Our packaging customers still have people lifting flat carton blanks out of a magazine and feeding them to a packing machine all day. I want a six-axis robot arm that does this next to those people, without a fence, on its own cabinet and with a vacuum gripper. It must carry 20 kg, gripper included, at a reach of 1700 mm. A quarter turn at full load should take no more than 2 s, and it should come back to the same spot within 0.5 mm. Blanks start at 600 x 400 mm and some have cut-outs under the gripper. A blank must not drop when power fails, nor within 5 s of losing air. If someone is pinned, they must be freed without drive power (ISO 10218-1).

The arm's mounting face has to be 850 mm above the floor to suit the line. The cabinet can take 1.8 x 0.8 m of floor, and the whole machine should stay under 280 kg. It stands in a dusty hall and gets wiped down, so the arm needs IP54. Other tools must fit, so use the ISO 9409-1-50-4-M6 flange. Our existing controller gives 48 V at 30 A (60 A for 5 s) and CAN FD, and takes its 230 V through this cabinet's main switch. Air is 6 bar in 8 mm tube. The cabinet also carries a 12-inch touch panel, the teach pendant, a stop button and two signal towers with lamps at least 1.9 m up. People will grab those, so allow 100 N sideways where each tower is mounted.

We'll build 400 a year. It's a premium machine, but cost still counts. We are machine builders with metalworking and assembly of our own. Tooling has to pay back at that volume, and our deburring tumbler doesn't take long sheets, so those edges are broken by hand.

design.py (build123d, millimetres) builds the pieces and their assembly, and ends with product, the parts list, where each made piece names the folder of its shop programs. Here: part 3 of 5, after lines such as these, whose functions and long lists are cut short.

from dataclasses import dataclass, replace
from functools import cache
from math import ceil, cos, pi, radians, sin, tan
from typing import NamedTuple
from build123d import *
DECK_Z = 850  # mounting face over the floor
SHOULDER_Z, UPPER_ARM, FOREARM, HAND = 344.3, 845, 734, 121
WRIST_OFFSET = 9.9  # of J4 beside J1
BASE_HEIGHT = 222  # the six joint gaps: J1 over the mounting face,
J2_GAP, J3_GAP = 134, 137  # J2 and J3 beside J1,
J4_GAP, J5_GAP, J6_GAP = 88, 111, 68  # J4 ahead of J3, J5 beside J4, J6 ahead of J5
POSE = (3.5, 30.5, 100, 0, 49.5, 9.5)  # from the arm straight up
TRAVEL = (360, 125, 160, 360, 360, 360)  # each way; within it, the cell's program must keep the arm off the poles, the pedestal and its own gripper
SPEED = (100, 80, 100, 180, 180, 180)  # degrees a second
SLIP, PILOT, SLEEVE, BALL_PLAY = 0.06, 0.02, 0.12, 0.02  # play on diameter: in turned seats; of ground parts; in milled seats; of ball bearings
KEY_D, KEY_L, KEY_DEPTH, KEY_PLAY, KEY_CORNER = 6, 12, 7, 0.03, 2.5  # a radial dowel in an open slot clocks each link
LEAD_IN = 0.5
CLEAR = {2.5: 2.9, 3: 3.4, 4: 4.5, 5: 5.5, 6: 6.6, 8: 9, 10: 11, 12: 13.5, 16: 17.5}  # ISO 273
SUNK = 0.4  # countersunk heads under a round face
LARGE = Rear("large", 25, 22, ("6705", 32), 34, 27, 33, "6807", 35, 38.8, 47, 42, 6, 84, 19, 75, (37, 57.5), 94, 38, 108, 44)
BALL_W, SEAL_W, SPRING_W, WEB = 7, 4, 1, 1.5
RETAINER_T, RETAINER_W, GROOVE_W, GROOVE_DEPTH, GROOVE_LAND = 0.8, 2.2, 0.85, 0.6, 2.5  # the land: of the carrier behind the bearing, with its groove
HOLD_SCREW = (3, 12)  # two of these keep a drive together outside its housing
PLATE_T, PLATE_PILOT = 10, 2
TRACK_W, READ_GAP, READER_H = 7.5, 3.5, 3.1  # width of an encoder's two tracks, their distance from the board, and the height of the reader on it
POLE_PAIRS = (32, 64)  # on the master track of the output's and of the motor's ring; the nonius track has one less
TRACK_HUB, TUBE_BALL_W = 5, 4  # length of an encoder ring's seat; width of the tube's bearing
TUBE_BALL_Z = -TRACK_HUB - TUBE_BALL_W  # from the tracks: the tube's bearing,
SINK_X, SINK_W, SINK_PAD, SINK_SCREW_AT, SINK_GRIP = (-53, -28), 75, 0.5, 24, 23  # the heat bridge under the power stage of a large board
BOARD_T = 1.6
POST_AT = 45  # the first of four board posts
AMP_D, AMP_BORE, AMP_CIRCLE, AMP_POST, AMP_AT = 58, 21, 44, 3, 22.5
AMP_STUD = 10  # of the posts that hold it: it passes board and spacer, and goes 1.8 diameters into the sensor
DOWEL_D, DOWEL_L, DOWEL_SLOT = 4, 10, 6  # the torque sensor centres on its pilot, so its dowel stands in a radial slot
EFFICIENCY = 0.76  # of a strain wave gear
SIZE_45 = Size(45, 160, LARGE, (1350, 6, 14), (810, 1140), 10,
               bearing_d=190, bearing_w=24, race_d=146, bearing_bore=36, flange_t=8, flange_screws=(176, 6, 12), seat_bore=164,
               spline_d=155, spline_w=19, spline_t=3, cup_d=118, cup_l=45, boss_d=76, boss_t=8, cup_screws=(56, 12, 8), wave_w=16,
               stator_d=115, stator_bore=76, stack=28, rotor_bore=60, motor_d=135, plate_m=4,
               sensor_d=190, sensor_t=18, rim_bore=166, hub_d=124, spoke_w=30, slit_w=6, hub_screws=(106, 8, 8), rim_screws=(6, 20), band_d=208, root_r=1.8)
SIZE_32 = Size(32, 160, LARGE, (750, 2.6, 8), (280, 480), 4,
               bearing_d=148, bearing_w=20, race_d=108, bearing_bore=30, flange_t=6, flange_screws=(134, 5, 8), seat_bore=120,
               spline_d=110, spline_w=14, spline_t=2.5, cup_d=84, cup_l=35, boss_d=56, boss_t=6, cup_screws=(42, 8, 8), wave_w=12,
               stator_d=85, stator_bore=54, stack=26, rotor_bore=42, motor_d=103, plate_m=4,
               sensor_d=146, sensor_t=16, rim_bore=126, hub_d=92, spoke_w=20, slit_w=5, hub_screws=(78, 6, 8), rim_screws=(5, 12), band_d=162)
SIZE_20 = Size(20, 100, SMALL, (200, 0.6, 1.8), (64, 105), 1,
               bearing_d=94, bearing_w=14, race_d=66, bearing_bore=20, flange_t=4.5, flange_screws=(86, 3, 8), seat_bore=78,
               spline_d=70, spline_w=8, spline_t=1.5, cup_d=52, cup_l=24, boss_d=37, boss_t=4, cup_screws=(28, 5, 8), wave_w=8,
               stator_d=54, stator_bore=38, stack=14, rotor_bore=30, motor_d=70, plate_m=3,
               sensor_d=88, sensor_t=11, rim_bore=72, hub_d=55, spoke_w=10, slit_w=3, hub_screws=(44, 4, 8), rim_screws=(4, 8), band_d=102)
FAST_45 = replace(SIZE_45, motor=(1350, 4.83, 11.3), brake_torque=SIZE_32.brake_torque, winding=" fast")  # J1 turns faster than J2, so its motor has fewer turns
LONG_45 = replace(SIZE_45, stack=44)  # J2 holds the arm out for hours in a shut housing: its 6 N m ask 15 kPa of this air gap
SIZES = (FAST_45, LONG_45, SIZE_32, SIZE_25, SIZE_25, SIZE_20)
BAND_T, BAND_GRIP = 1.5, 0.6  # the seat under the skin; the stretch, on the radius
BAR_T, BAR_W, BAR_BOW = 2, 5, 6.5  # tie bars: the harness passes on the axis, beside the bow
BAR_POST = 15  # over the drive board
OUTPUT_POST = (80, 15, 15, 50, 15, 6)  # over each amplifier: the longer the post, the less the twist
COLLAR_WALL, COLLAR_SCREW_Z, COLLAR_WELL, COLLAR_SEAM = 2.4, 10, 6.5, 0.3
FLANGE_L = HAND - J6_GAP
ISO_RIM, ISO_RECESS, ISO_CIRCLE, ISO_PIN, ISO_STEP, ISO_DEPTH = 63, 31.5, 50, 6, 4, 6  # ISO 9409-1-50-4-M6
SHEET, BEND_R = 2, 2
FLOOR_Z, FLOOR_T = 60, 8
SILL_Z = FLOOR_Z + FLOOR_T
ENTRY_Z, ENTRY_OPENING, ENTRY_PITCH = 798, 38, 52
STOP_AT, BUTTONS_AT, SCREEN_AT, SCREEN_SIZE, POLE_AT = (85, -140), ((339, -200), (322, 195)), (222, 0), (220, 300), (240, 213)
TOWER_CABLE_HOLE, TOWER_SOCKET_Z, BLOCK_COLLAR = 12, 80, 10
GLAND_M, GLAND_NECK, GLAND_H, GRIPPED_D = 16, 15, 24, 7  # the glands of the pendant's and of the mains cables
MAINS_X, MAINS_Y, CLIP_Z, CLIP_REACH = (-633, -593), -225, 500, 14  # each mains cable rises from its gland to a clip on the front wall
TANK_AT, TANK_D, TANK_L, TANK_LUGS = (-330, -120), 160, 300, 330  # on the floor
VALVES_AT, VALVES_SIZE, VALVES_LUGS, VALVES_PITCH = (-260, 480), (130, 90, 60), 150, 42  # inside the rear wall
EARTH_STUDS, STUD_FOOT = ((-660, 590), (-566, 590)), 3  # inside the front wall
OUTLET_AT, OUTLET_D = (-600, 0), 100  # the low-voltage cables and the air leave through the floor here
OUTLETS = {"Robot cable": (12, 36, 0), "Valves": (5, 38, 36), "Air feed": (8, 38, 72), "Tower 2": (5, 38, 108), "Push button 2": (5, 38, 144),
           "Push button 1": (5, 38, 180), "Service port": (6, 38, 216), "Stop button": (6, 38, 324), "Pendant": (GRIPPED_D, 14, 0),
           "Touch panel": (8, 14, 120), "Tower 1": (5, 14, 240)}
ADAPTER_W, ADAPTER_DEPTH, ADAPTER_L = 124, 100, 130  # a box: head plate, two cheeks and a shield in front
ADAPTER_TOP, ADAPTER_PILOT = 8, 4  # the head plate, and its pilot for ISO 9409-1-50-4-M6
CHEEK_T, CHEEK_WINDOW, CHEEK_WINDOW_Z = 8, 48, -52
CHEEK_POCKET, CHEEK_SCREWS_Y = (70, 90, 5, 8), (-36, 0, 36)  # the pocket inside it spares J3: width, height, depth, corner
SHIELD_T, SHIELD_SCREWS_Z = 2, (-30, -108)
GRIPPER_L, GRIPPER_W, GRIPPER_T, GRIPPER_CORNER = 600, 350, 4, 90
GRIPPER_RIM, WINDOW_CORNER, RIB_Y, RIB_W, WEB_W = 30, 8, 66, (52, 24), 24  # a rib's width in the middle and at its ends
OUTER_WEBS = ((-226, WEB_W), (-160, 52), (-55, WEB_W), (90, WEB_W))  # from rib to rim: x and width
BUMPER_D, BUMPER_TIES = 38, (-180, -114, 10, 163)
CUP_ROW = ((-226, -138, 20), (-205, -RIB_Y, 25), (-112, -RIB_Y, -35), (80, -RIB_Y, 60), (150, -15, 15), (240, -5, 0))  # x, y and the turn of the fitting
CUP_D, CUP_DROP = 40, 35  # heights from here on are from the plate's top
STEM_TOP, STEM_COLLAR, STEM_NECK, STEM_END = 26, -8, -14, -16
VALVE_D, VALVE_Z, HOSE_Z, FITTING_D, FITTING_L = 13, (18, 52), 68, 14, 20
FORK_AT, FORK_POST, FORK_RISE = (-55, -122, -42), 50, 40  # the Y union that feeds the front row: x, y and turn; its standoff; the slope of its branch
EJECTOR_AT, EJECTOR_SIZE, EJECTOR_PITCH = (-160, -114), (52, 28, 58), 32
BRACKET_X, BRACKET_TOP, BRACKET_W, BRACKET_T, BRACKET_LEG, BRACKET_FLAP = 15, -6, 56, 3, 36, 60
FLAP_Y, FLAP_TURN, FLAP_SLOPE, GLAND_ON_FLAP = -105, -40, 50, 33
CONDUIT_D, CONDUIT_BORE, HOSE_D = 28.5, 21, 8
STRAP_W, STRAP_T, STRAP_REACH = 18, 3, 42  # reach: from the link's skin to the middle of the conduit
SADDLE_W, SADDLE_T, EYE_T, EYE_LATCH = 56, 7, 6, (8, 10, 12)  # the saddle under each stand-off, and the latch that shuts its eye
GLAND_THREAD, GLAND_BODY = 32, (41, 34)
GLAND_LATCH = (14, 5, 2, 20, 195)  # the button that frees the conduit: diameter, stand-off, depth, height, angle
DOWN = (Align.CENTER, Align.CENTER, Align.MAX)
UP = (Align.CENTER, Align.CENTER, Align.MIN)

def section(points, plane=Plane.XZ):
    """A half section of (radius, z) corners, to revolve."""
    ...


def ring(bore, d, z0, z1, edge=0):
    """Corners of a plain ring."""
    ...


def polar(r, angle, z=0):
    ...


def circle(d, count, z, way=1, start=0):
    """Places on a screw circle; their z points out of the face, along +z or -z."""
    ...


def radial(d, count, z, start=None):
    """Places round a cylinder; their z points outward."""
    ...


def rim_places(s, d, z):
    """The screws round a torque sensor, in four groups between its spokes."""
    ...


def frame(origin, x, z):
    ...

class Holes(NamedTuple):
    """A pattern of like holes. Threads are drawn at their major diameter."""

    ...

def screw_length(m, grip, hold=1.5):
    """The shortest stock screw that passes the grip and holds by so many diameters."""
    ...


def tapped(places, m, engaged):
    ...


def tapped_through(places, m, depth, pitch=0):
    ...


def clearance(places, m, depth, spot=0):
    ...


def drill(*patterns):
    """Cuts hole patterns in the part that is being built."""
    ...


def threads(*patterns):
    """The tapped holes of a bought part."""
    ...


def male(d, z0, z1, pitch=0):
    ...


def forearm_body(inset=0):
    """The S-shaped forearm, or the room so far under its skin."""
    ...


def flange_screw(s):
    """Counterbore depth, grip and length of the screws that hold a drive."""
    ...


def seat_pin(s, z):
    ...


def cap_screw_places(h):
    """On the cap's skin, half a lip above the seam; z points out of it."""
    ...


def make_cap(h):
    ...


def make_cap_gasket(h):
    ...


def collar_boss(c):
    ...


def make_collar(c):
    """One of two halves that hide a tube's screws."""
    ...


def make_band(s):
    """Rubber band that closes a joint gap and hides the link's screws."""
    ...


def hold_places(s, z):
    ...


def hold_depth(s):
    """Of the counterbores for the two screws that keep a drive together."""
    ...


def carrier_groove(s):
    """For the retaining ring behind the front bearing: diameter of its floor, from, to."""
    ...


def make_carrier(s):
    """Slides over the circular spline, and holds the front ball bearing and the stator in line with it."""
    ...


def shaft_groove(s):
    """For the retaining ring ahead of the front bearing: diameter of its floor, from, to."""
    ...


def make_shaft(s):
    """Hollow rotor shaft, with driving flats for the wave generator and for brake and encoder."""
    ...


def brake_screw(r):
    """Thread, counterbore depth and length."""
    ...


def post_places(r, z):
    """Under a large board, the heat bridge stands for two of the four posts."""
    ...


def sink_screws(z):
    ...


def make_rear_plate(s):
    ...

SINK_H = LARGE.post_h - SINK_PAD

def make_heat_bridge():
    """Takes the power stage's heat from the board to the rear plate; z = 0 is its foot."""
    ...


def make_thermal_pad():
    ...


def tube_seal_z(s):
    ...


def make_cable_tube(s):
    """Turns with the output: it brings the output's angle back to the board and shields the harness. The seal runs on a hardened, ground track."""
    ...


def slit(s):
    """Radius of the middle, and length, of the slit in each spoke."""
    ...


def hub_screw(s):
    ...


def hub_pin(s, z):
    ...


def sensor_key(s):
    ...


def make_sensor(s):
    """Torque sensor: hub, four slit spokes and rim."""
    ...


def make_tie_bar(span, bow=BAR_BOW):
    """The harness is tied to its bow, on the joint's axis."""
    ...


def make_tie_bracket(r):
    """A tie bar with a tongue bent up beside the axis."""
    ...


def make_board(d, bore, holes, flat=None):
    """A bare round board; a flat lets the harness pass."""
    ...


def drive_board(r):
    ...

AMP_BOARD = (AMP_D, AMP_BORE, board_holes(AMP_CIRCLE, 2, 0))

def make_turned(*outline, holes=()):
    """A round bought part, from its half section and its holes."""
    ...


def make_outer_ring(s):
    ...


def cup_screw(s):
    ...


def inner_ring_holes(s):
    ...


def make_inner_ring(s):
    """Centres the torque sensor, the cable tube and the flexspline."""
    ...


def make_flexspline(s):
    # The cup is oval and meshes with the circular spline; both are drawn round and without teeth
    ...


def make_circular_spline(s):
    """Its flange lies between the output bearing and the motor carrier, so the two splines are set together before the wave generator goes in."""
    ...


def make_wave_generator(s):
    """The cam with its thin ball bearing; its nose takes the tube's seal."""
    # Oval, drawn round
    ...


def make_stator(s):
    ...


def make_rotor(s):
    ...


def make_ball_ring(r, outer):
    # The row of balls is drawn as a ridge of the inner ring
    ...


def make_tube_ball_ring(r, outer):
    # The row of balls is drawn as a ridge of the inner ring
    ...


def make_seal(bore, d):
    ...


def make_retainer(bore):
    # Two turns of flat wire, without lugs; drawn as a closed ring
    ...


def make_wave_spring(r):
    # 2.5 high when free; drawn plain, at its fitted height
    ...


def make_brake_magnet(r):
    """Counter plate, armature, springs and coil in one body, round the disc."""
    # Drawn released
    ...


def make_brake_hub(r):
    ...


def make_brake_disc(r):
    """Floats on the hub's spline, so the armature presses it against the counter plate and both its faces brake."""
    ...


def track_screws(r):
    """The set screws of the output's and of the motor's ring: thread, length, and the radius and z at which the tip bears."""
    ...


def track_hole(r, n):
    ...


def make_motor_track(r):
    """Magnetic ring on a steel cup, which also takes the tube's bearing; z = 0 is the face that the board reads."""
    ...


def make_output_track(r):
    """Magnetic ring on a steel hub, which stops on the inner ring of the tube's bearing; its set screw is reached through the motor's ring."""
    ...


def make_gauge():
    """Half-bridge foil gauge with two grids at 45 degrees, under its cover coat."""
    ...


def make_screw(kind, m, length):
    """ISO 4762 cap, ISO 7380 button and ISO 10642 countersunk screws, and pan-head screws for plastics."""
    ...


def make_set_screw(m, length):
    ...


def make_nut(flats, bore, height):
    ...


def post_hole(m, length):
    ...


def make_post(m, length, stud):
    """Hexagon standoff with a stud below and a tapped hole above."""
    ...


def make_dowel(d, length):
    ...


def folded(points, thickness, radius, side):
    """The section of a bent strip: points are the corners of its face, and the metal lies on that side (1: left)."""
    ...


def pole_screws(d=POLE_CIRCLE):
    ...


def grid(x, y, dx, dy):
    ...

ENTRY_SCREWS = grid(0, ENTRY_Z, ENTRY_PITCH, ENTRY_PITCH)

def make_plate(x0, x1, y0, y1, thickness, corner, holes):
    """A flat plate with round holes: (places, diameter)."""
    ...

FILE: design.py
def make_isolator_knob():
    with BuildPart() as part:
        revolve(section([(0, 12), (33, 12), (33, 32, 1.5), (28, 32), (27, 20), (0, 20)]), Axis.Z)
        with BuildSketch(Plane.XY.offset(20)):
            SlotOverall(54, 11, rotation=90)
        extrude(amount=18, taper=3)
    return part.part


def make_service_port():
    return make_turned((0, -14), (11, -14), (11, 0), (16, 0), (16, 6, 1), (13, 6), (13, 16), (15, 16), (15, 30, 2), (6, 32), (5, 42), (0, 42))


SCREEN_DEPTH = 36
SCREEN_SCREWS = [Pos(*p, -SCREEN_DEPTH) * Rot(180, 0, 0) for p in grid(0, 0, SCREEN_SIZE[0] - 36, SCREEN_SIZE[1] - 36)]


def make_screen():
    length, width = SCREEN_SIZE
    with BuildPart() as part:
        with BuildSketch():
            RectangleRounded(length, width, 6)
        extrude(amount=7)
        chamfer(part.edges().group_by(Axis.Z)[-1], 1.5)
        with BuildSketch():
            RectangleRounded(length - 19, width - 19, 3)
        extrude(amount=-SCREEN_DEPTH)
        drill(tapped(SCREEN_SCREWS, 4, 7))
    return part.part


def make_screen_clamp():
    length, width = SCREEN_SIZE
    with BuildPart() as part:
        with BuildSketch(Plane.XY.offset(-SHEET)):
            RectangleRounded(length - 10, width - 10, 6)
            RectangleRounded(length - 54, width - 54, 3, mode=Mode.SUBTRACT)
        extrude(amount=SHEET - SCREEN_DEPTH - 3)
        with BuildSketch():
            RectangleRounded(length - 18, width - 18, 3)
        extrude(amount=-SCREEN_DEPTH, mode=Mode.SUBTRACT)
        drill(clearance([p * Pos(0, 0, 3) for p in SCREEN_SCREWS], 4, 3))
    return part.part


def entry_holes():
    return tapped_through([Pos(x, z - ENTRY_Z, -SHEET) for x, z in ENTRY_SCREWS], 5, 12)


def make_entry():
    """Cable entry frame with its rubber insert, behind the wall."""
    with BuildPart() as part:
        with Locations((0, 0, -SHEET)):
            Box(ENTRY_PITCH + 12, ENTRY_PITCH + 12, 12, align=DOWN)
        with BuildSketch(Plane.XY.offset(-SHEET)):
            RectangleRounded(ENTRY_OPENING - 0.6, ENTRY_OPENING - 0.6, 4)
        extrude(amount=SHEET + 1)
        drill(entry_holes(), Holes([Pos(0, -8, 1)], 12.2, 16))
    return part.part


def make_hex_fitting(flats, thread, neck, body_d, height, bore):
    """A gland, bulkhead or socket: threaded neck below z = 0, hexagon and round body above."""
    with BuildPart() as part:
        with BuildSketch():
            RegularPolygon(flats / 2, 6, major_radius=False)
        extrude(amount=flats / 5)
        revolve(section([(0, -neck), (thread / 2, -neck), (thread / 2, 0), (body_d / 2, 0), (body_d / 2, height, body_d / 12), (0, height)]), Axis.Z)
        if bore:
            Cylinder(bore / 2, 2 * (height + neck), mode=Mode.SUBTRACT)
    return part.part


def grommet_outline(hole, plate, bore, lip=2, head=1.5):
    """z = 0 is the top of the plate."""
    r, rim, barb = hole / 2, hole / 2 + lip, (hole + lip) / 2
    return [(bore / 2, -plate - 1.5), (r, -plate - 1.5), (barb, -plate - 0.5), (barb, -plate), (r, -plate), (r, 0), (rim, 0), (rim, head, 0.5),
            (bore / 2, head)]

def make_cable_outlet():
    """Rubber plate that grips each cable."""
    return make_turned(*grommet_outline(OUTLET_D + 0.4, FLOOR_T, 0, 5),
                       holes=[Holes([Pos(polar(r, angle, 1.5))], d, FLOOR_T + 3) for d, r, angle in OUTLETS.values()])


def make_stud():
    return make_turned((0, 0), (6, 0), (6, STUD_FOOT), (3, STUD_FOOT), (3, STUD_FOOT + 10, 0.6), (0, STUD_FOOT + 10))


CLIP_EYE = Pos(CLIP_REACH, 0, GRIPPED_D / 2 + 1)


def make_clip():
    """Rubber-lined P-clip: its tab lies on z = 0, and the cable runs along y."""
    with BuildPart() as part:
        with BuildSketch(Plane.XZ):
            with Locations((-6, 0)):
                Rectangle(CLIP_REACH + 6, 1, align=(Align.MIN, Align.MIN))
            with Locations((CLIP_REACH, CLIP_EYE.position.Z)):
                Circle(GRIPPED_D / 2 + 1.5)
                Circle(GRIPPED_D / 2, mode=Mode.SUBTRACT)
        extrude(amount=6, both=True)
        drill(clearance([Pos(0, 0, 1)], 6, 1))
    return part.part


TANK_PORT = frame((VALVES_AT[0] - TANK_AT[0], TANK_D / 2, TANK_D / 2 + 10), (1, 0, 0), (0, 1, 0))


def make_tank():
    """Air tank on a foot with two lugs."""
    with BuildPart() as part:
        with Locations((0, 0, TANK_PORT.position.Z)):
            Cylinder(TANK_D / 2, TANK_L, rotation=(0, 90, 0))
        fillet(part.edges().filter_by(GeomType.CIRCLE), TANK_D / 4)
        Box(TANK_L / 2, 40, 20, align=UP)
        add(make_plate(-TANK_LUGS / 2 - 10, TANK_LUGS / 2 + 10, -20, 20, 3, 5, [([(-TANK_LUGS / 2, 0), (TANK_LUGS / 2, 0)], CLEAR[6])]))
        drill(Holes([TANK_PORT], HOSE_D - 2, 10))
    return part.part


def valve_port(n, side):
    """The first, second or third on top of the valve unit (side 1), or under it."""
    return frame(((n - 2) * VALVES_PITCH, side * VALVES_SIZE[1] / 2, VALVES_SIZE[2] / 2), (1, 0, 0), (0, side, 0))


def make_valves():
    """Valve unit with two lugs and the regulator's knob."""
    with BuildPart() as part:
        add(make_plate(-VALVES_LUGS / 2 - 10, VALVES_LUGS / 2 + 10, -20, 20, 3, 5, [([(-VALVES_LUGS / 2, 0), (VALVES_LUGS / 2, 0)], CLEAR[6])]))
        Box(*VALVES_SIZE, align=UP)
        with Locations((-VALVES_PITCH, 0, VALVES_SIZE[2])):
            Cylinder(15, 25, align=UP)
        drill(Holes([*(valve_port(n, 1) for n in (1, 2, 3)), valve_port(1, -1), valve_port(2, -1)], HOSE_D - 2, 10))
    return part.part


def make_base_plug():
    return make_turned((0, 16), (14, 16, 1), (14, 38, 1), (12, 38), (12, 62), (13, 62), (13, 74, 2), (8, 80), (0, 80))


def make_foot():
    """Levelling foot with an anchor lug."""
    with BuildPart() as part:
        with BuildSketch():
            with Locations((0, 25)):
                SlotOverall(130, 80, rotation=90)
            with Locations((0, 72)):
                Circle(7, mode=Mode.SUBTRACT)
        extrude(amount=10)
        revolve(section([(0, 10), (38, 10), (14, 25), (8, 25), (8, SILL_Z + 30, 1), (0, SILL_Z + 30)]), Axis.Z)
    return part.part


TOWER_STEM, TOWER_LENS = 250, 48


def make_tower_base():
    return make_turned((9, 0), (38, 0), (38, 9, 2), (17, 13), (14, 42), (10.5, 42), (10.5, 10), (9, 10),
                       holes=[Holes([p * Pos(0, 0, 14) for p in pole_screws()], CLEAR[4], 14, spot=(9, 8))])


def make_tower_stem():
    return make_turned((0, TOWER_SOCKET_Z), (8.5, TOWER_SOCKET_Z), (8.5, 10), (10.5, 10), (10.5, TOWER_STEM), (15, TOWER_STEM), (29, TOWER_STEM + 18),
                       (29, TOWER_STEM + 60), (0, TOWER_STEM + 60))


def make_tower_lens():
    return make_turned(*ring(0, 58, 0, TOWER_LENS, 1))


# ================================================================ gripper; z = 0 is the tool flange's face
PLATE_TOP = -ADAPTER_L
PLATE_UNDER = PLATE_TOP - GRIPPER_T
CUPS = [Rot(0, 0, half) * Pos(x, y, PLATE_TOP) * Rot(0, 0, turn) for half in (0, 180) for x, y, turn in CUP_ROW]
FED_CUP = len(CUPS) - 2  # the rear row draws through the cross on this one
FORK = Pos(*FORK_AT[:2], PLATE_TOP) * Rot(0, 0, FORK_AT[2])
EJECTOR_SCREWS = [(EJECTOR_AT[0] + side * EJECTOR_PITCH / 2, EJECTOR_AT[1]) for side in (-1, 1)]
CHEEK_X, CHEEK_MIDDLE = (ADAPTER_W - CHEEK_T) / 2, (PLATE_TOP - ADAPTER_TOP) / 2
CHEEK_SCREWS = [(side * CHEEK_X, y) for side in (-1, 1) for y in CHEEK_SCREWS_Y]
SHIELD = frame((0, -ADAPTER_DEPTH / 2, 0), (1, 0, 0), (0, -1, 0))  # x and y on it are the tool's x and z
SHIELD_SCREWS = [(side * CHEEK_X, z) for side in (-1, 1) for z in SHIELD_SCREWS_Z]
BRACKET_SCREWS = [(BRACKET_X + side * (BRACKET_W / 2 - 10), BRACKET_TOP - BRACKET_LEG + 10) for side in (-1, 1)]
FLAP_FOLD = Pos(BRACKET_X, FLAP_Y, BRACKET_TOP) * Rot(0, 0, FLAP_TURN)
GLAND_SEAT = FLAP_FOLD * Rot(FLAP_SLOPE, 0, 0) * Pos(0, -GLAND_ON_FLAP)
TIES = [Rot(0, 0, half) * Pos(x, -GRIPPER_W / 2) for half in (0, 180) for x in BUMPER_TIES]


def adapter_holes():
    return [clearance(circle(ISO_CIRCLE, 4, 0, 1, 45), 6, ADAPTER_TOP), Holes(circle(ISO_CIRCLE, 1, 0, 1, 90), ISO_PIN, ADAPTER_TOP, reamed=True),
            clearance([Pos(*p) for p in CHEEK_SCREWS], 4, ADAPTER_TOP)]


def make_adapter():
    """The head plate, on the tool flange."""
    with BuildPart() as part:
        Box(ADAPTER_W, ADAPTER_DEPTH, ADAPTER_TOP, align=DOWN)
        Cylinder((ISO_RECESS - SLIP) / 2, ADAPTER_PILOT, align=UP)
        chamfer(part.edges().group_by(Axis.Z)[-1], LEAD_IN)
        drill(*adapter_holes())
    return part.part


CHEEK_INSIDE = Plane((CHEEK_X - CHEEK_T / 2, 0, CHEEK_MIDDLE), x_dir=(0, -1, 0), z_dir=(-1, 0, 0))


def cheek_holes():
    """In its upper and lower end, and in both edges, so that it fits either side."""
    ends = [tapped([Pos(CHEEK_X, y, z) * Rot(turn, 0, 0) for y in CHEEK_SCREWS_Y], 4, 8) for z, turn in ((-ADAPTER_TOP, 0), (PLATE_TOP, 180))]
    return [*ends, tapped([frame((CHEEK_X, side * ADAPTER_DEPTH / 2, z), (1, 0, 0), (0, side, 0)) for side in (-1, 1) for z in SHIELD_SCREWS_Z], 4, 8)]


def cheek_cuts():
    """Pocket and window, as seen from inside: outline and depth."""
    width, height, depth, corner = CHEEK_POCKET
    with BuildSketch() as pocket:
        RectangleRounded(width, height, corner)
    with BuildSketch() as window, Locations((0, CHEEK_WINDOW_Z - CHEEK_MIDDLE)):
        Circle(CHEEK_WINDOW / 2)
    return (pocket.face(), depth), (window.face(), CHEEK_T)


def make_cheek():
    with BuildPart() as part:
        with Locations((CHEEK_X, 0, CHEEK_MIDDLE)):
            Box(CHEEK_T, ADAPTER_DEPTH, ADAPTER_L - ADAPTER_TOP)
        for outline, depth in cheek_cuts():
            extrude(CHEEK_INSIDE * outline, -depth, mode=Mode.SUBTRACT)
        drill(*cheek_holes())
    return part.part


def make_shield():
    """Braces the two cheeks, and carries the conduit's bracket."""
    return make_plate(-ADAPTER_W / 2, ADAPTER_W / 2, PLATE_TOP + 1, 0, SHIELD_T, 2, [(SHIELD_SCREWS + BRACKET_SCREWS, CLEAR[4])])


def gripper_windows():
    half, (root, tip) = GRIPPER_L / 2, RIB_W
    with BuildSketch() as sketch:
        RectangleRounded(GRIPPER_L - 2 * GRIPPER_RIM, GRIPPER_W - 2 * GRIPPER_RIM, GRIPPER_CORNER - GRIPPER_RIM)
        with GridLocations(1, 2 * RIB_Y, 1, 2):
            Polygon((-half, -tip / 2), (-CHEEK_X, -root / 2), (CHEEK_X, -root / 2), (half, -tip / 2), (half, tip / 2), (CHEEK_X, root / 2), (-CHEEK_X, root / 2),
                    (-half, tip / 2), align=None, mode=Mode.SUBTRACT)
        for side in (-1, 1):
            with Locations(*[(side * x, 0) for x in (CHEEK_X, *(cup[0] for cup in CUP_ROW[-2:]))]):
                Rectangle(WEB_W, 2 * RIB_Y, mode=Mode.SUBTRACT)
            for x, width in OUTER_WEBS:
                with Locations((side * x, -side * (RIB_Y + GRIPPER_W / 2) / 2)):
                    Rectangle(width, GRIPPER_W / 2 - RIB_Y, mode=Mode.SUBTRACT)
        offset(amount=-WINDOW_CORNER)
        offset(amount=WINDOW_CORNER)
    return sketch.sketch


def make_gripper_plate():
    with BuildPart() as part:
        with BuildSketch(Plane.XY.offset(PLATE_TOP)):
            RectangleRounded(GRIPPER_L, GRIPPER_W, GRIPPER_CORNER)
            add(gripper_windows(), mode=Mode.SUBTRACT)
            for places, d in ((CHEEK_SCREWS, CLEAR[4]), ([tuple(p.position)[:2] for p in CUPS], CLEAR[10]), ([*EJECTOR_SCREWS, FORK_AT[:2]], CLEAR[5]),
                              ([p * Pos(0, (BUMPER_D + 1) / 2) for p in TIES], 7)):
                with Locations(*places):
                    Circle(d / 2, mode=Mode.SUBTRACT)
        extrude(amount=-GRIPPER_T)
    return part.part


def make_bracket():
    """Carries the conduit's gland in front of the adapter: a leg on the shield, an arm, and a flap that is folded down askew."""
    root, lead, half = Pos(BRACKET_X, -ADAPTER_DEPTH / 2 - SHIELD_T, BRACKET_TOP), 3 * BRACKET_T, BRACKET_W / 2
    tip = Vector(-BRACKET_FLAP, 0).rotate(Axis.Z, FLAP_SLOPE)
    with BuildPart() as part:
        extrude(root * (Plane.YZ * folded([(0, -BRACKET_LEG), (0, 0), (-lead, 0)], BRACKET_T, BRACKET_T, 1)), half, both=True)
        with BuildSketch(Plane.XY.offset(BRACKET_TOP)):
            corners = [root * Pos(half, -lead), root * Pos(-half, -lead), FLAP_FOLD * Pos(-half, lead), FLAP_FOLD * Pos(half, lead)]
            Polygon(*[tuple(p.position)[:2] for p in corners], align=None)
        extrude(amount=-BRACKET_T)
        extrude(FLAP_FOLD * (Plane.YZ * folded([(lead, 0), (0, 0), (tip.X, tip.Y)], BRACKET_T, BRACKET_T, 1)), half, both=True)
        drill(Holes([GLAND_SEAT], GLAND_THREAD + 0.5, BRACKET_T),
              clearance([SHIELD * Pos(*p, SHIELD_T + BRACKET_T) for p in BRACKET_SCREWS], 4, BRACKET_T))
    return part.part


GLAND_BUTTON = radial(GLAND_BODY[0] - 2 * GLAND_LATCH[2], 1, *GLAND_LATCH[3:])[0]


def make_conduit_gland():
    with BuildPart() as part:
        add(make_hex_fitting(42, GLAND_THREAD, 12, *GLAND_BODY, CONDUIT_BORE))
        with Locations(GLAND_BUTTON):
            Cylinder(GLAND_LATCH[0] / 2, GLAND_BODY[0], align=UP, mode=Mode.SUBTRACT)
        with Locations((0, 0, 10)):
            Cylinder(CONDUIT_D / 2, 30, align=UP, mode=Mode.SUBTRACT)
    return part.part


def make_gland_button():
    # Drawn at rest, without its travel
    d, proud, depth, _, _ = GLAND_LATCH
    return make_turned((0, 0), (d / 2, 0), (d / 2, depth + proud, 1.5), (0, depth + proud))


def make_bumper():
    """Slit foam tube round the plate's edge."""
    with BuildPart() as part:
        with BuildSketch(Plane.XY.offset(-BUMPER_D / 2), mode=Mode.PRIVATE):
            edge = RectangleRounded(GRIPPER_L, GRIPPER_W, GRIPPER_CORNER).wire()
        with BuildSketch(Plane.YZ), Locations((-GRIPPER_W / 2, 0)):
            Circle(BUMPER_D / 2)
            Rectangle(BUMPER_D, GRIPPER_T, align=(Align.MIN, Align.CENTER), mode=Mode.SUBTRACT)
        sweep(path=edge)
    return part.part


def make_cup_stem():
    """Hollow stem with its hexagon under the plate; the cup hangs on its barb."""
    with BuildPart() as part:
        with BuildSketch(Plane.XY.offset(STEM_COLLAR)):
            RegularPolygon(7, 6, major_radius=False)
        extrude(amount=-GRIPPER_T - STEM_COLLAR)
        revolve(section([(0, STEM_END), (6.5, STEM_END, 0.5), (6.5, STEM_NECK), (4.5, STEM_NECK), (4.5, STEM_COLLAR), (5, STEM_COLLAR), (5, STEM_TOP, 0.5),
                         (0, STEM_TOP)]), Axis.Z)
        Cylinder(2.5, 2 * HOSE_Z, mode=Mode.SUBTRACT)
    return part.part


def flow_valve_threads():
    foot, top = VALVE_Z
    return [tapped_through([Pos(0, 0, foot) * Rot(180, 0, 0)], 10, STEM_TOP - foot), tapped_through([Pos(0, 0, top)], 8, 7, 1)]


def make_flow_valve():
    # Its ball and spring are left out
    (foot, top), r = VALVE_Z, VALVE_D / 2
    return make_turned((2.5, foot), (r, foot, 0.5), (r, foot + 11), (r - 1.5, foot + 13), (r - 1.5, top - 13), (r, top - 11), (r, top, 0.5), (2.5, top),
                       holes=flow_valve_threads())


def port(angle, rise=0):
    """The mouth of a push-in fitting; z points out of it."""
    return Pos(0, 0, HOSE_Z) * Rot(0, 0, angle) * Rot(0, 90 - rise, 0) * Pos(0, 0, FITTING_L + 4 * (rise > 0))


def make_fitting(mouths, foot, thread, bore):
    """Push-in elbow, tee, cross or Y union, on a threaded stud."""
    r, hub = FITTING_D / 2, Vector(0, 0, HOSE_Z)
    legs = [(port(*m), (port(*m).position - hub).length) for m in mouths]
    with BuildPart() as part:
        revolve(section([(0, foot - 6), (thread / 2, foot - 6), (thread / 2, foot), (r - 1, foot), (r - 1, HOSE_Z + r + 1, 1.5), (0, HOSE_Z + r + 1)]), Axis.Z)
        for mouth, length in legs:
            outline = [(0, 0), (r - 0.5, 0), (r - 0.5, -1.5), (r - 2, -1.5), (r - 2, -3), (r, -3), (r, -12), (r - 1.8, -14), (r - 1.8, -length), (0, -length)]
            add(mouth * Solid.revolve(section(outline).face(), 360, Axis.Z))
        for mouth, length in legs:
            with Locations(mouth):
                Cylinder(HOSE_D / 2 - 1, length, align=DOWN, mode=Mode.SUBTRACT)
        with Locations(hub):
            Sphere(HOSE_D / 2 - 0.5, mode=Mode.SUBTRACT)
            if bore:
                Cylinder(bore / 2, HOSE_Z, align=DOWN, mode=Mode.SUBTRACT)
    return part.part


def make_cup():
    fold, low, r = STEM_END - 4, -CUP_DROP, CUP_D / 2
    return make_turned((4.5, STEM_COLLAR), (10, STEM_COLLAR), (10, STEM_END + 1), (r - 2, fold, 1), (12, fold - 6), (r, low + 1), (r - 1, low), (10, fold - 6),
                       (r - 5, fold), (6.5, STEM_END - 1), (6.5, STEM_NECK), (4.5, STEM_NECK))


def ejector_holes():
    return tapped([Pos(x - EJECTOR_AT[0], 0) * Rot(180, 0, 0) for x, _ in EJECTOR_SCREWS], 5, 6)


EJECTOR_FEEDS = [frame((EJECTOR_SIZE[0] / 2, 0, z), (0, 1, 0), (1, 0, 0)) for z in (12, 24, 36)]  # a nozzle for each row of cups, and blow-off
EJECTOR_SUCTIONS = [Pos(18, 0, EJECTOR_SIZE[2]), frame((10, EJECTOR_SIZE[1] / 2, 46), (1, 0, 0), (0, 1, 0))]  # for the front and for the rear row
EJECTOR_SOCKET = frame((-12, EJECTOR_SIZE[1] / 2, 20), (1, 0, 0), (0, 1, 0))  # of the vacuum switches


def make_ejector():
    length, width, height = EJECTOR_SIZE
    with BuildPart() as part:
        Box(length, width, height, align=UP)
        fillet(part.edges().filter_by(Axis.Z), 3)
        with Locations(*[(0, -width / 2, z) for z in (22, 30, 38)]):
            Box(length - 20, 2, 3, mode=Mode.SUBTRACT)
        drill(ejector_holes(), Holes(EJECTOR_FEEDS + EJECTOR_SUCTIONS, HOSE_D - 2, 8))
    return part.part


def strap_eye(half_x, angle, swivel, tilt):
    return Rot(0, 0, angle) * Pos(half_x + STRAP_REACH, 0) * Rot(-swivel, tilt, 0)


def make_strap(half_x, half_y, angle, swivel, tilt):
    """Conduit clamp: a strap round the link, a saddle with its stand-off, and a swivelled eye for the conduit."""
    foot = half_x + STRAP_REACH - CONDUIT_D / 2 - 2
    with BuildPart() as part:
        with BuildSketch():
            Ellipse(half_x + SADDLE_T, half_y + SADDLE_T)
            with Locations(Rot(0, 0, angle) * Pos(foot / 2, 0)):
                Rectangle(foot, SADDLE_W, mode=Mode.INTERSECT)
            Ellipse(half_x + STRAP_T, half_y + STRAP_T)
            with Locations(Rot(0, 0, angle) * Pos(foot / 2, 0)):
                Rectangle(foot, 22)
            Ellipse(half_x, half_y, mode=Mode.SUBTRACT)
        extrude(amount=STRAP_W / 2, both=True)
        with Locations(strap_eye(half_x, angle, swivel, tilt)):
            Cylinder(CONDUIT_D / 2 + EYE_T, STRAP_W + 2)
            with Locations((CONDUIT_D / 2 + EYE_T, 0)):
                Box(*EYE_LATCH)
            Cylinder(CONDUIT_D / 2, 2 * STRAP_W, mode=Mode.SUBTRACT)
    return part.part


@cache
def forearm_station(z):
    """A frame square to the forearm at z from J3, and its half widths there."""
    a, b = (split(forearm_body(), Plane.XY.offset(z + dz), Keep.BOTTOM).faces().sort_by(Axis.Z)[-1] for dz in (-1, 1))
    way, size = (b.center() - a.center()).normalized(), a.bounding_box().size
    return frame((a.center() + b.center()) / 2, (1, 0, 0), way), size.X / 2, size.Y / 2 * way.Z


def make_forearm_strap(z, *setting):
    station, half_x, half_y = forearm_station(z)
    with BuildPart() as part:
        add(make_strap(half_x - 0.5, half_y - 0.5, *setting))
        add(station.inverse() * forearm_body(-0.1), mode=Mode.SUBTRACT)
    return part.part


# ================================================================ where the links stand
LINKS = ("frame", "shoulder", "upper arm", "elbow", "forearm", "wrist", "flange")
DECK = Pos(0, 0, DECK_Z)
AT_J1 = DECK * Pos(0, 0, SHOULDER_Z) * Rot(0, 0, POSE[0])
AT_J2 = AT_J1 * Rot(0, POSE[1], 0)
AT_J3 = AT_J2 * Pos(0, 0, UPPER_ARM) * Rot(0, POSE[2], 0)
AT_J4 = AT_J3 * Pos(0, WRIST_OFFSET, 0) * Rot(0, 0, POSE[3])
AT_J5 = AT_J4 * Pos(0, 0, FOREARM) * Rot(0, POSE[4], 0)
AT_J6 = AT_J5 * Pos(0, 0, HAND) * Rot(0, 0, POSE[5])
X, Y, Z = Vector(1, 0, 0), Vector(0, 1, 0), Vector(0, 0, 1)
# Each joint's frame, on the link that holds the drive and on the link that the torque sensor carries.
DRIVE = (DECK * frame((0, 0, BASE_HEIGHT), -Y, -Z), AT_J2 * frame((0, J2_GAP, 0), Z, Y), AT_J2 * frame((0, J3_GAP, UPPER_ARM), -Z, Y),
         AT_J3 * frame((0, WRIST_OFFSET, J4_GAP), Y, -Z), AT_J4 * frame((0, J5_GAP, FOREARM), -Z, Y), AT_J5 * frame((0, 0, J6_GAP), Y, -Z))
OUTPUT = (AT_J1 * frame((0, 0, BASE_HEIGHT - SHOULDER_Z), -Y, -Z), AT_J1 * frame((0, J2_GAP, 0), Z, Y), AT_J3 * frame((0, J3_GAP, 0), -Z, Y),
          AT_J4 * frame((0, 0, J4_GAP), Y, -Z), AT_J5 * frame((0, J5_GAP, 0), -Z, Y), AT_J6 * frame((0, 0, -FLANGE_L), Y, -Z))
DRIVE_LINK = ("frame", "upper arm", "upper arm", "elbow", "forearm", "wrist")
OUTPUT_LINK = ("shoulder", "shoulder", "elbow", "forearm", "wrist", "flange")
AT_SHOULDER = AT_J1 * frame((0, 0, BASE_HEIGHT - SHOULDER_Z), Y, Z)
AT_TOOL = AT_J6 * Rot(0, 180, 0)

# ================================================================ the pieces, their copies and their order
BLUE, SILVER, BRUSHED, BLACK = "#33506f paint", "#b9c2c8 paint", "stainless steel", "black plastic"
ALU, SHEET_ALU, CAST, INOX = "aluminium 6061-T6", "aluminium 5052-H32", "aluminium A356", "stainless steel 304"
SHAFT_STEEL = "alloy steel 42CrMo4"
pieces, shapes, places, bodies, joins, joints, stops, couples, drives = {}, {}, {}, {link: [] for link in LINKS}, [], [], [], [], []


def made(name, material, finish, maker, *sizes, folder=None, **more):
    pieces[name] = {"folder": folder or name.lower().replace(" ", "_"), "material": material, "finish": finish, **more}
    shapes[name] = (maker, sizes)
    return name


def bought(name, sold_as, finish, maker, *sizes, **more):
    pieces[name] = {"bought": sold_as, "finish": finish, **more}
    shapes[name] = (maker, sizes)
    return name


def copy(name, body, place):
    """One more copy of a piece, on a body; gives its name."""
    places.setdefault(name, []).append(place)
    bodies.setdefault(body, []).append(f"{name}-{len(places[name])}")
    return bodies[body][-1]


def copies(name):
    maker, sizes = shapes[name]
    piece = maker(*sizes)
    return [piece.moved(place) for place in places[name]]


def way(place, v=(0, 0, 1)):
    return (place * Pos(*v)).position - place.position


def put(what, place=None, side=1, travel=60):
    """A step of the order: what comes along the place's z, from that side."""
    step = {"put": [what] if isinstance(what, str) else list(what)}
    return step if place is None else {**step, "from": way(place) * side, "travel": travel}


def laid(what, how="wound"):
    return {"put": [what] if isinstance(what, str) else list(what), "in_place": how}


def group(name, *steps):
    return {"group": name, "steps": list(steps)}


def join(a, b, kind):
    joins.append([a, b, kind])


def screws(kind, m, length, body, where, sunk=0):
    """Screws at those places; gives their steps."""
    title = {"ISO4762": "Cap screw", "ISO7380": "Button screw", "ISO10642": "Countersunk screw", "TAPPING": "Tapping screw"}[kind]
    size = f"{m}x{length}" if kind == "TAPPING" else f"M{m}x{length}"
    name = bought(f"{title} {size}", f"{kind} {size}", "blackened steel" if kind in ("ISO4762", "ISO10642") else BRUSHED, make_screw, kind, m, length)
    names = [copy(name, body, p * Pos(0, 0, -sunk)) for p in where]
    if all((way(p) - way(where[0])).length < 1e-6 for p in where):
        return [put(names, where[0], 1, length + 5)]
    return [put(n, p, 1, length + 5) for n, p in zip(names, where)]


def posts(m, length, stud, body, where):
    name = bought(f"Standoff M{m}x{length}" + " long stud" * (stud == AMP_STUD), f"hexagon standoff M{m} x {length}, male-female, stud {stud} long",
                  "brass" if m == 3 else BRUSHED, make_post, m, length, stud,
                  material="brass C360" if m == 3 else "stainless steel 303", threads=male(m, 0, -stud) + threads(post_hole(m, length)))
    return put([copy(name, body, p) for p in where], where[0], 1, stud + 5)


def dowel(d, length, body, place, tight_in):
    name = copy(bought(f"Dowel {d}x{length}", f"ISO2338 {d}x{length}", "steel", make_dowel, d, length), body, place)
    join(name, tight_in, "press")
    return name


def key_pin(body, hole, tight_in):
    """The dowel that clocks a link; gives its step."""
    return put(dowel(KEY_D, KEY_L, body, hole * Pos(0, 0, -KEY_DEPTH), tight_in), hole, 1, KEY_L)


def nuts(m, body, where, thin=False):
    flats, height = {4: (7, 3.2), 5: (8, 4.7), 6: (10, 5.2), 10: (16, 5), 16: (24, 14.8)}[m]
    name = bought(f"Nut M{m}", f"{'ISO4035' if thin else 'ISO4032'} M{m}", BRUSHED, make_nut, flats, m, height)
    return [copy(name, body, p) for p in where]


def spacers(body, where):
    name = bought("Board spacer", "nylon spacer 3.2 x 6 x 3", "white plastic", make_turned, *ring(3.2, 6, 0, AMP_POST), material="PA6")
    return put([copy(name, body, p) for p in where], where[0], 1, 10)


def at(base, local, dz=0):
    return [base * p * Pos(0, 0, dz) for p in local]


def grams(maker, size, density):
    # From the drawn volume and a mean density
    return round(maker(size).volume * density / 1000)


# ---------------------------------------------------------------- one joint
named = {}  # copies that the wiring refers to

def drive(k, housing):
    """Joint k + 1 in its housing; gives the steps that build it there."""
    s, here, out, link, moved, j = SIZES[k], DRIVE[k], OUTPUT[k], DRIVE_LINK[k], OUTPUT_LINK[k], f"J{k + 1}"
    r, n, spin = s.rear, s.gear, f"J{k + 1} rotor"
    short, long = (SIZE_45, " long") if s is LONG_45 else (s, "")
    steel = {"material": "bearing steel 100Cr6"}
    gear, roller = f"strain wave gear set size {n}, {s.ratio}:1", f"crossed roller bearing {r.tube_d} x {s.bearing_d} x {s.bearing_w}, sealed, with holes and pilots to drawing"
    motor = (f"frameless brushless motor {s.stator_d} x {s.stack}, 48 V {s.motor[0]} W at {round(s.motor[0] / s.motor[1] * 30 / pi, -1):.0f} rpm, "
             f"{s.motor[1]} N m rated, {s.motor[2]} N m peak")
    brake = f"spring-applied brake 24 V {s.brake_torque} N m, {r.brake_d} x {r.brake_w}"
    brake_n = SIZE_32.gear if s is FAST_45 else n  # J1 carries no weight: J3's softer brake spares the cups' hold when the power fails
    ball = f"ball bearing {r.bearing}-2RS {r.bearing_bore} x {r.bearing_d} x {BALL_W}"

    shaft = copy(made(f"Rotor shaft {n}{long}", SHAFT_STEEL, "steel", make_shaft, s), spin, here)
    rotor = copy(bought(f"Rotor {n}{s.winding}", motor, "blackened steel", make_rotor, s, grams=grams(make_rotor, s, 7.5)), spin, here)
    balls = [[copy(bought(f"Ball bearing {r.bearing} {side} ring", ball, "steel", make_ball_ring, r, side == "outer", **steel), body, here * Pos(0, 0, z))
              for side, body in (("inner", spin), ("outer", link))] for z in (s.ball_z, s.plate_z)]
    carrier = copy(made(f"Motor carrier {n}{long}", ALU, "aluminium", make_carrier, s), link, here)
    stator = copy(bought(f"Stator {n}{s.winding}", motor, "copper", make_stator, s, grams=grams(make_stator, s, 6)), link, here)
    seal = copy(bought(f"Shaft seal {r.name}", f"rotary shaft seal {r.bearing_bore} x {r.seal_d} x {SEAL_W}", "black rubber", make_seal, r.bearing_bore,
                       r.seal_d, material="rubber NBR"), link, here * Pos(0, 0, s.gear_z + 1))
    spring = copy(bought(f"Wave spring {r.name}", f"wave spring washer for a {r.bearing_d} bore, free height 2.5", "steel", make_wave_spring, r,
                         material="spring steel", flexible=True), link, here * Pos(0, 0, s.plate_z + BALL_W))
    on_shaft, in_bore = (copy(bought(f"Retaining ring {seat} {d}", f"spiral retaining ring for a {seat} of {d}, {RETAINER_T} thick", "blackened steel",
                                     make_retainer, bore, material="spring steel", flexible=True), body, here * Pos(0, 0, z))
                         for seat, d, bore, body, z in (("shaft", r.bearing_bore, shaft_groove(s)[0], spin, s.ball_z - RETAINER_T),
                                                        ("bore", r.bearing_d, carrier_groove(s)[0] - 2 * RETAINER_W, link, s.ball_z + BALL_W)))
    plate = copy(made(f"Rear plate {n}", ALU, "aluminium", make_rear_plate, short), link, here * Pos(0, 0, s.stack - short.stack))
    magnet = copy(bought(f"Brake magnet {brake_n}", brake, "zinc steel", make_brake_magnet, r, grams=grams(make_brake_magnet, r, 6.5)), link,
                  here * Pos(0, 0, s.brake_z))
    disc = copy(bought(f"Brake disc {brake_n}", brake, "blackened steel", make_brake_disc, r, grams=grams(make_brake_disc, r, 6)), spin, here * Pos(0, 0, s.brake_z))
    hub = copy(bought(f"Brake hub {brake_n}", brake, "steel", make_brake_hub, r, grams=grams(make_brake_hub, r, 7.8)), spin, here * Pos(0, 0, s.brake_z))
    tracks = here * Pos(0, 0, s.track_z)
    slow, fast = (copy(bought(f"{title} encoder ring {r.name}", f"two-track nonius magnet ring {d + TRACK_W:g}, {poles} pole pairs, on a steel hub", "blackened steel",
                              maker, r, grams=grams(maker, r, 7), threads=threads(track_hole(r, i))), body, tracks)
                  for i, (title, maker, body, d, poles) in enumerate(zip(("Output", "Motor"), (make_output_track, make_motor_track), (moved, spin), r.track_d,
                                                                         POLE_PAIRS)))
    grubs = [put(copy(bought(f"Set screw M{m}x{length}", f"ISO4026 M{m}x{length}", "blackened steel", make_set_screw, m, length), body,
                      tracks * radial(2 * (tip + length), 1, z, 0)[0]), here * Rot(0, 90, 0), 1, r.track_d[1] / 2)
             for (m, length, tip, z), body in zip(track_screws(r), (moved, spin))]
    tube_ball = [copy(bought(f"Ball bearing {r.tube_bearing[0]} {side} ring", f"ball bearing {r.tube_bearing[0]}-ZZ {r.tube_d} x {r.tube_bearing[1]} x {TUBE_BALL_W}",
                             "steel", make_tube_ball_ring, r, side == "outer", **steel), body, tracks * Pos(0, 0, TUBE_BALL_Z))
                 for side, body in (("inner", moved), ("outer", spin))]
    wave = copy(bought(f"Wave generator {n}", gear, "steel", make_wave_generator, s, grams=grams(make_wave_generator, s, 6)), spin, here)
    nose = copy(bought(f"Tube seal {r.name}", f"rotary shaft seal {r.tube_waist} x {r.nose_bore} x {SEAL_W}", "black rubber", make_seal, r.tube_waist, r.nose_bore,
                       material="rubber NBR"), spin, here * Pos(0, 0, tube_seal_z(s)))
    spline = copy(bought(f"Circular spline {n}", gear, "steel", make_circular_spline, s, grams=grams(make_circular_spline, s, 7.2)), link, here)
    outer = copy(bought(f"Output bearing {n} outer ring", roller, "steel", make_outer_ring, s, **steel), link, here)
    inner = copy(bought(f"Output bearing {n} inner ring", roller, "steel", make_inner_ring, s, threads=threads(*inner_ring_holes(s)), **steel), moved, out)
    cup = copy(bought(f"Flexspline {n}", gear, "steel", make_flexspline, s, grams=grams(make_flexspline, s, 7.8)), moved, out)
    sensor = copy(made(f"Torque sensor {n}", "aluminium 7075-T6", "aluminium", make_sensor, s), moved, out)
    tube = copy(made(f"Cable tube {n}{long}", SHAFT_STEEL, "steel", make_cable_tube, s), moved, out)
    gauges = [copy(bought("Strain gauge", "half-bridge foil shear gauge 350 ohm", "#c98a2b plastic", make_gauge, grams=0.03), moved, out * p)
              for p in gauge_places(s)]
    amp = copy(made("Amplifier board", "FR4", "green plastic", make_board, *AMP_BOARD), moved, out * amp_place(s))
    board = copy(made(f"Drive board {r.name}", "FR4", "green plastic", make_board, *drive_board(r)), link, here * Pos(0, 0, s.board_z))
    bar = copy(made(f"Tie bracket {r.name}", SHEET_ALU, "aluminium", make_tie_bracket, r), link, here * bar_place(s))

    # Retaining compound holds the rotor, the brake's hub and the tube; flats drive the hubs. The encoder rings come off by their set screws.
    # The cap screws are of class 12.9, the countersunk ones of 10.9, and all screws that clamp metal are set with threadlocker.
    # It cracks PC-ABS: the screws of caps and collars have a nylon patch instead, and those of the lamp board go in dry.
    for a, b, kind in ((rotor, shaft, "glue"), (balls[0][0], shaft, "press"), (balls[1][0], shaft, "press"), (balls[0][1], carrier, "glue"),
                       (stator, carrier, "glue"), (seal, carrier, "press"), (hub, shaft, "glue"), (wave, shaft, "press"), (nose, wave, "press"),
                       (tube, inner, "glue"), *[(g, sensor, "glue") for g in gauges]):
        join(a, b, kind)

    (brake_m, brake_spot, brake_l), (cup_d, cup_m, cup_n) = brake_screw(r), s.cup_screws
    (flange_d, flange_m, flange_n), (hub_d, hub_m, hub_n), reach = s.flange_screws, s.hub_screws, s.board_z + 30
    on_board, on_hub = at(here, circle(r.post_circle, 4, s.board_z + BOARD_T, 1, POST_AT)), at(out, circle(AMP_CIRCLE, 2, s.hub_face, -1, AMP_AT))
    # The shaft is pressed into the front bearing while a sleeve holds the inner ring through the seal's bore.
    # The wave generator goes into the gear last, while the shaft is turned by its rear end; the brake follows. The drive goes into its housing whole.
    steps = [
        group(f"{j} shaft", put(shaft), put(rotor, here, 1, 90), put(balls[1], here, 1, 45)),
        group(f"{j} motor", put(carrier), put(balls[0], here), laid(in_bore), put(stator, here), put(f"@{j} shaft", here, 1, 110), laid(on_shaft),
              put(seal, here, -1, 70), put(spring, here, 1, 35), put(plate, here, 1, 40),
              *screws("ISO4762", s.plate_m, screw_length(s.plate_m, PLATE_T - PLATE_PILOT), link, at(here, circle(s.plate_circle, 4, s.brake_z))),
              put(wave, here, -1), put(nose, here, -1)),
        group(f"{j} drive", put([outer, inner]), put(dowel(DOWEL_D, DOWEL_L, moved, out * hub_pin(s, 1 + DOWEL_L / 2)[0], inner), here, -1, 15), put(cup, here, 1, 10),
              *screws("ISO4762", cup_m, cup_screw(s), moved, at(out, circle(cup_d, cup_n, s.cup_z + s.boss_t))), put(spline, here, 1, s.gear_z),
              put(tube, here, 1, s.gear_z), put(f"@{j} motor", here, 1, reach),
              *screws("ISO4762", *HOLD_SCREW, link, at(here, hold_places(s, s.ring_front)), hold_depth(s)),
              put([magnet, hub, disc], here, 1, 50), *screws("ISO4762", brake_m, brake_l, link,
                                                             at(here, circle(r.brake_circle, 3, s.brake_z + r.brake_w)), brake_spot),
              put(fast, here, 1, 30), grubs[1], put(tube_ball, here, 1, 25), put(slow, here, 1, 20), grubs[0],
              posts(3, r.post_h, 6, link, at(here, post_places(r, s.brake_z)))),
        group(f"{j} sensor", put(sensor), put(gauges, here, -1, 10), *([] if s is SIZE_20 else [key_pin(moved, out * sensor_key(s).places[0], sensor)])),
        put(dowel(DOWEL_D, DOWEL_L, link, here * seat_pin(s, s.seat_z + DOWEL_L - 4)[0], housing), here, -1, 45), put(f"@{j} drive", here, -1, reach),
        *screws("ISO4762", flange_m, flange_screw(s)[2], link, at(here, circle(flange_d, flange_n, s.ring_front, -1)), flange_screw(s)[0]),
        put(f"@{j} sensor", here, -1, 15),
        *screws("ISO4762", hub_m, hub_screw(s)[2], moved, at(out, circle(hub_d, hub_n, s.hub_face, -1)), hub_screw(s)[0]),
        spacers(moved, on_hub), put(amp, here, -1, 15)]
    on_amp = [p * Pos(0, 0, AMP_POST + BOARD_T) for p in on_hub]
    named[j, "output bar"] = copy(made("Tie bar", "acetal (POM)", "white plastic", make_tie_bar, AMP_CIRCLE), moved,
                                  out * amp_place(s) * Pos(0, 0, BOARD_T + OUTPUT_POST[k]))
    steps += [posts(3, OUTPUT_POST[k], AMP_STUD, moved, on_amp), put(named[j, "output bar"], here, -1, 10),
              *screws("ISO4762", 3, min(6, OUTPUT_POST[k] - 1), moved, on_amp, -OUTPUT_POST[k] - BAR_T)]
    if r is LARGE:
        sink = copy(made("Heat bridge", ALU, "aluminium", make_heat_bridge), link, here * Pos(0, 0, s.brake_z))
        pad = copy(bought("Thermal pad", f"insulating thermal pad {SINK_PAD} thick, glass-reinforced, 3 W/mK, self-adhesive", "grey rubber", make_thermal_pad,
                          material="silicone"), link, here * Pos(0, 0, s.brake_z + SINK_H))
        join(pad, sink, "glue")
        steps += [put(sink, here, 1, 100), *screws("ISO4762", 3, 30, link, at(here, sink_screws(s.brake_z + SINK_GRIP))), put(pad, here, 1, 100)]
    steps += [put(board, here, 1, 100), *screws("ISO4762", 3, 6, link, on_board[1::2]), posts(3, BAR_POST, 6, link, on_board[::2]),
              put(bar, here, 1, 80),
              *screws("ISO4762", 3, 8, link, on_board[::2], -BAR_POST - BAR_T)]
    named.update({(j, "stator"): stator, (j, "brake"): magnet, (j, "plate"): plate, (j, "board"): board, (j, "bar"): bar, (j, "amp"): amp,
                  (j, "gauges"): gauges, (j, "housing"): housing})

    axis = way((AT_J1, AT_J2, AT_J3, AT_J4, AT_J5, AT_J6)[k], (0, 1, 0) if k in (1, 2, 4) else (0, 0, 1))
    joints.append({"name": j, "type": "hinge", "on": LINKS[k], "moves": LINKS[k + 1], "at": here.position, "axis": axis,
                   "range": [-TRAVEL[k] - POSE[k], TRAVEL[k] - POSE[k]]})
    joints.append({"name": spin, "type": "hinge", "on": link, "moves": spin, "at": (here * Pos(0, 0, s.stack_z)).position, "axis": axis})
    couples.append({"follows": spin, "drive": j, "ratio": -s.ratio if link == LINKS[k] else s.ratio, "between": [wave, cup], "unit": True})
    drives.append({"joint": j, "by": [stator, rotor], "rated": rated_torque(s, SPEED[k]), "peak": s.limits[1], "speed": SPEED[k], "brake": True})
    return steps


def rated_torque(s, speed):
    """At the joint: the least of what the gear bears, and of what the motor's torque and its power at full speed give."""
    watts, torque, _ = s.motor
    return int(min(s.limits[0], EFFICIENCY * torque * s.ratio, EFFICIENCY * watts / radians(speed)))


def gauge_places(s):
    """On one web of each spoke, where torque shears it. Tilt and side force cancel between opposite spokes, and the gear's ripple between the two bridges."""
    return [Rot(0, 0, angle) * Pos(slit(s)[0], (s.spoke_w + s.slit_w) / 4, s.hub_face) * Rot(180, 0, 0) for angle in (0, 90, 180, 270)]


def amp_place(s):
    return Rot(0, 0, AMP_AT) * Pos(0, 0, s.hub_face - AMP_POST) * Rot(180, 0, 0)


def bar_place(s):
    return Rot(0, 0, POST_AT + 180) * Pos(0, 0, s.board_z + BOARD_T + BAR_POST)


def gap_band(k, finish=BLUE):
    s = SIZES[k]
    name = f"Gap band {s.gear}" + " silver" * (finish != BLUE)
    return laid(copy(made(name, "rubber EPDM", finish.replace("paint", "plastic"), make_band, s, folder=f"gap_band_{s.gear}"), OUTPUT_LINK[k], OUTPUT[k]), "opened")


def rim_screws(k, finish=BLUE):
    """Screws the next link to the torque sensor of joint k + 1, and closes the gap with its band. The screws draw the link's thin wall onto the rim."""
    s, m = SIZES[k], SIZES[k].rim_screws[0]
    seat = s.band_d - 2 * BAND_T
    return [*screws("ISO10642", m, screw_length(m, (seat - s.sensor_d) / 2, 1.4), OUTPUT_LINK[k], at(OUTPUT[k], rim_places(s, seat, s.rim_z)), SUNK),
            gap_band(k, finish)]


def sleeve_screws(link, place, holes, length):
    return screws("ISO10642", {CLEAR[5]: 5, CLEAR[6]: 6}[holes.d], length, link, at(place, holes.places), SUNK)


def collar(name, c, link, end):
    steps = []
    for turn in (90, 270):
        place = end * Rot(0, 0, turn) * Pos(0, COLLAR_SEAM / 2)
        half = copy(made(name, "PC-ABS", BLUE, make_collar, c), link, place)
        steps += [put(half, place * collar_boss(c), 1, c[0] + 5), *screws("ISO7380", 3, 6, link, [place * collar_boss(c)], -2)]
    return steps


def cap(name, h, link, place, housing):
    # The bead is laid on the casting and cures under the waxed cap, so it fills whatever gap the cast seam leaves.
    gasket = copy(bought(f"{name} gasket", "form-in-place gasket, polyurethane foam", "black rubber", make_cap_gasket, h, material="foam"), link, place)
    join(gasket, housing, "glue")
    cover = copy(made(f"{name} cap", "PC-ABS", BLUE, make_cap, h), link, place)
    return [laid(gasket, "poured"), put(cover, place, 1, 170), *screws("ISO7380", 3, 8, link, at(place, cap_screw_places(h)))]
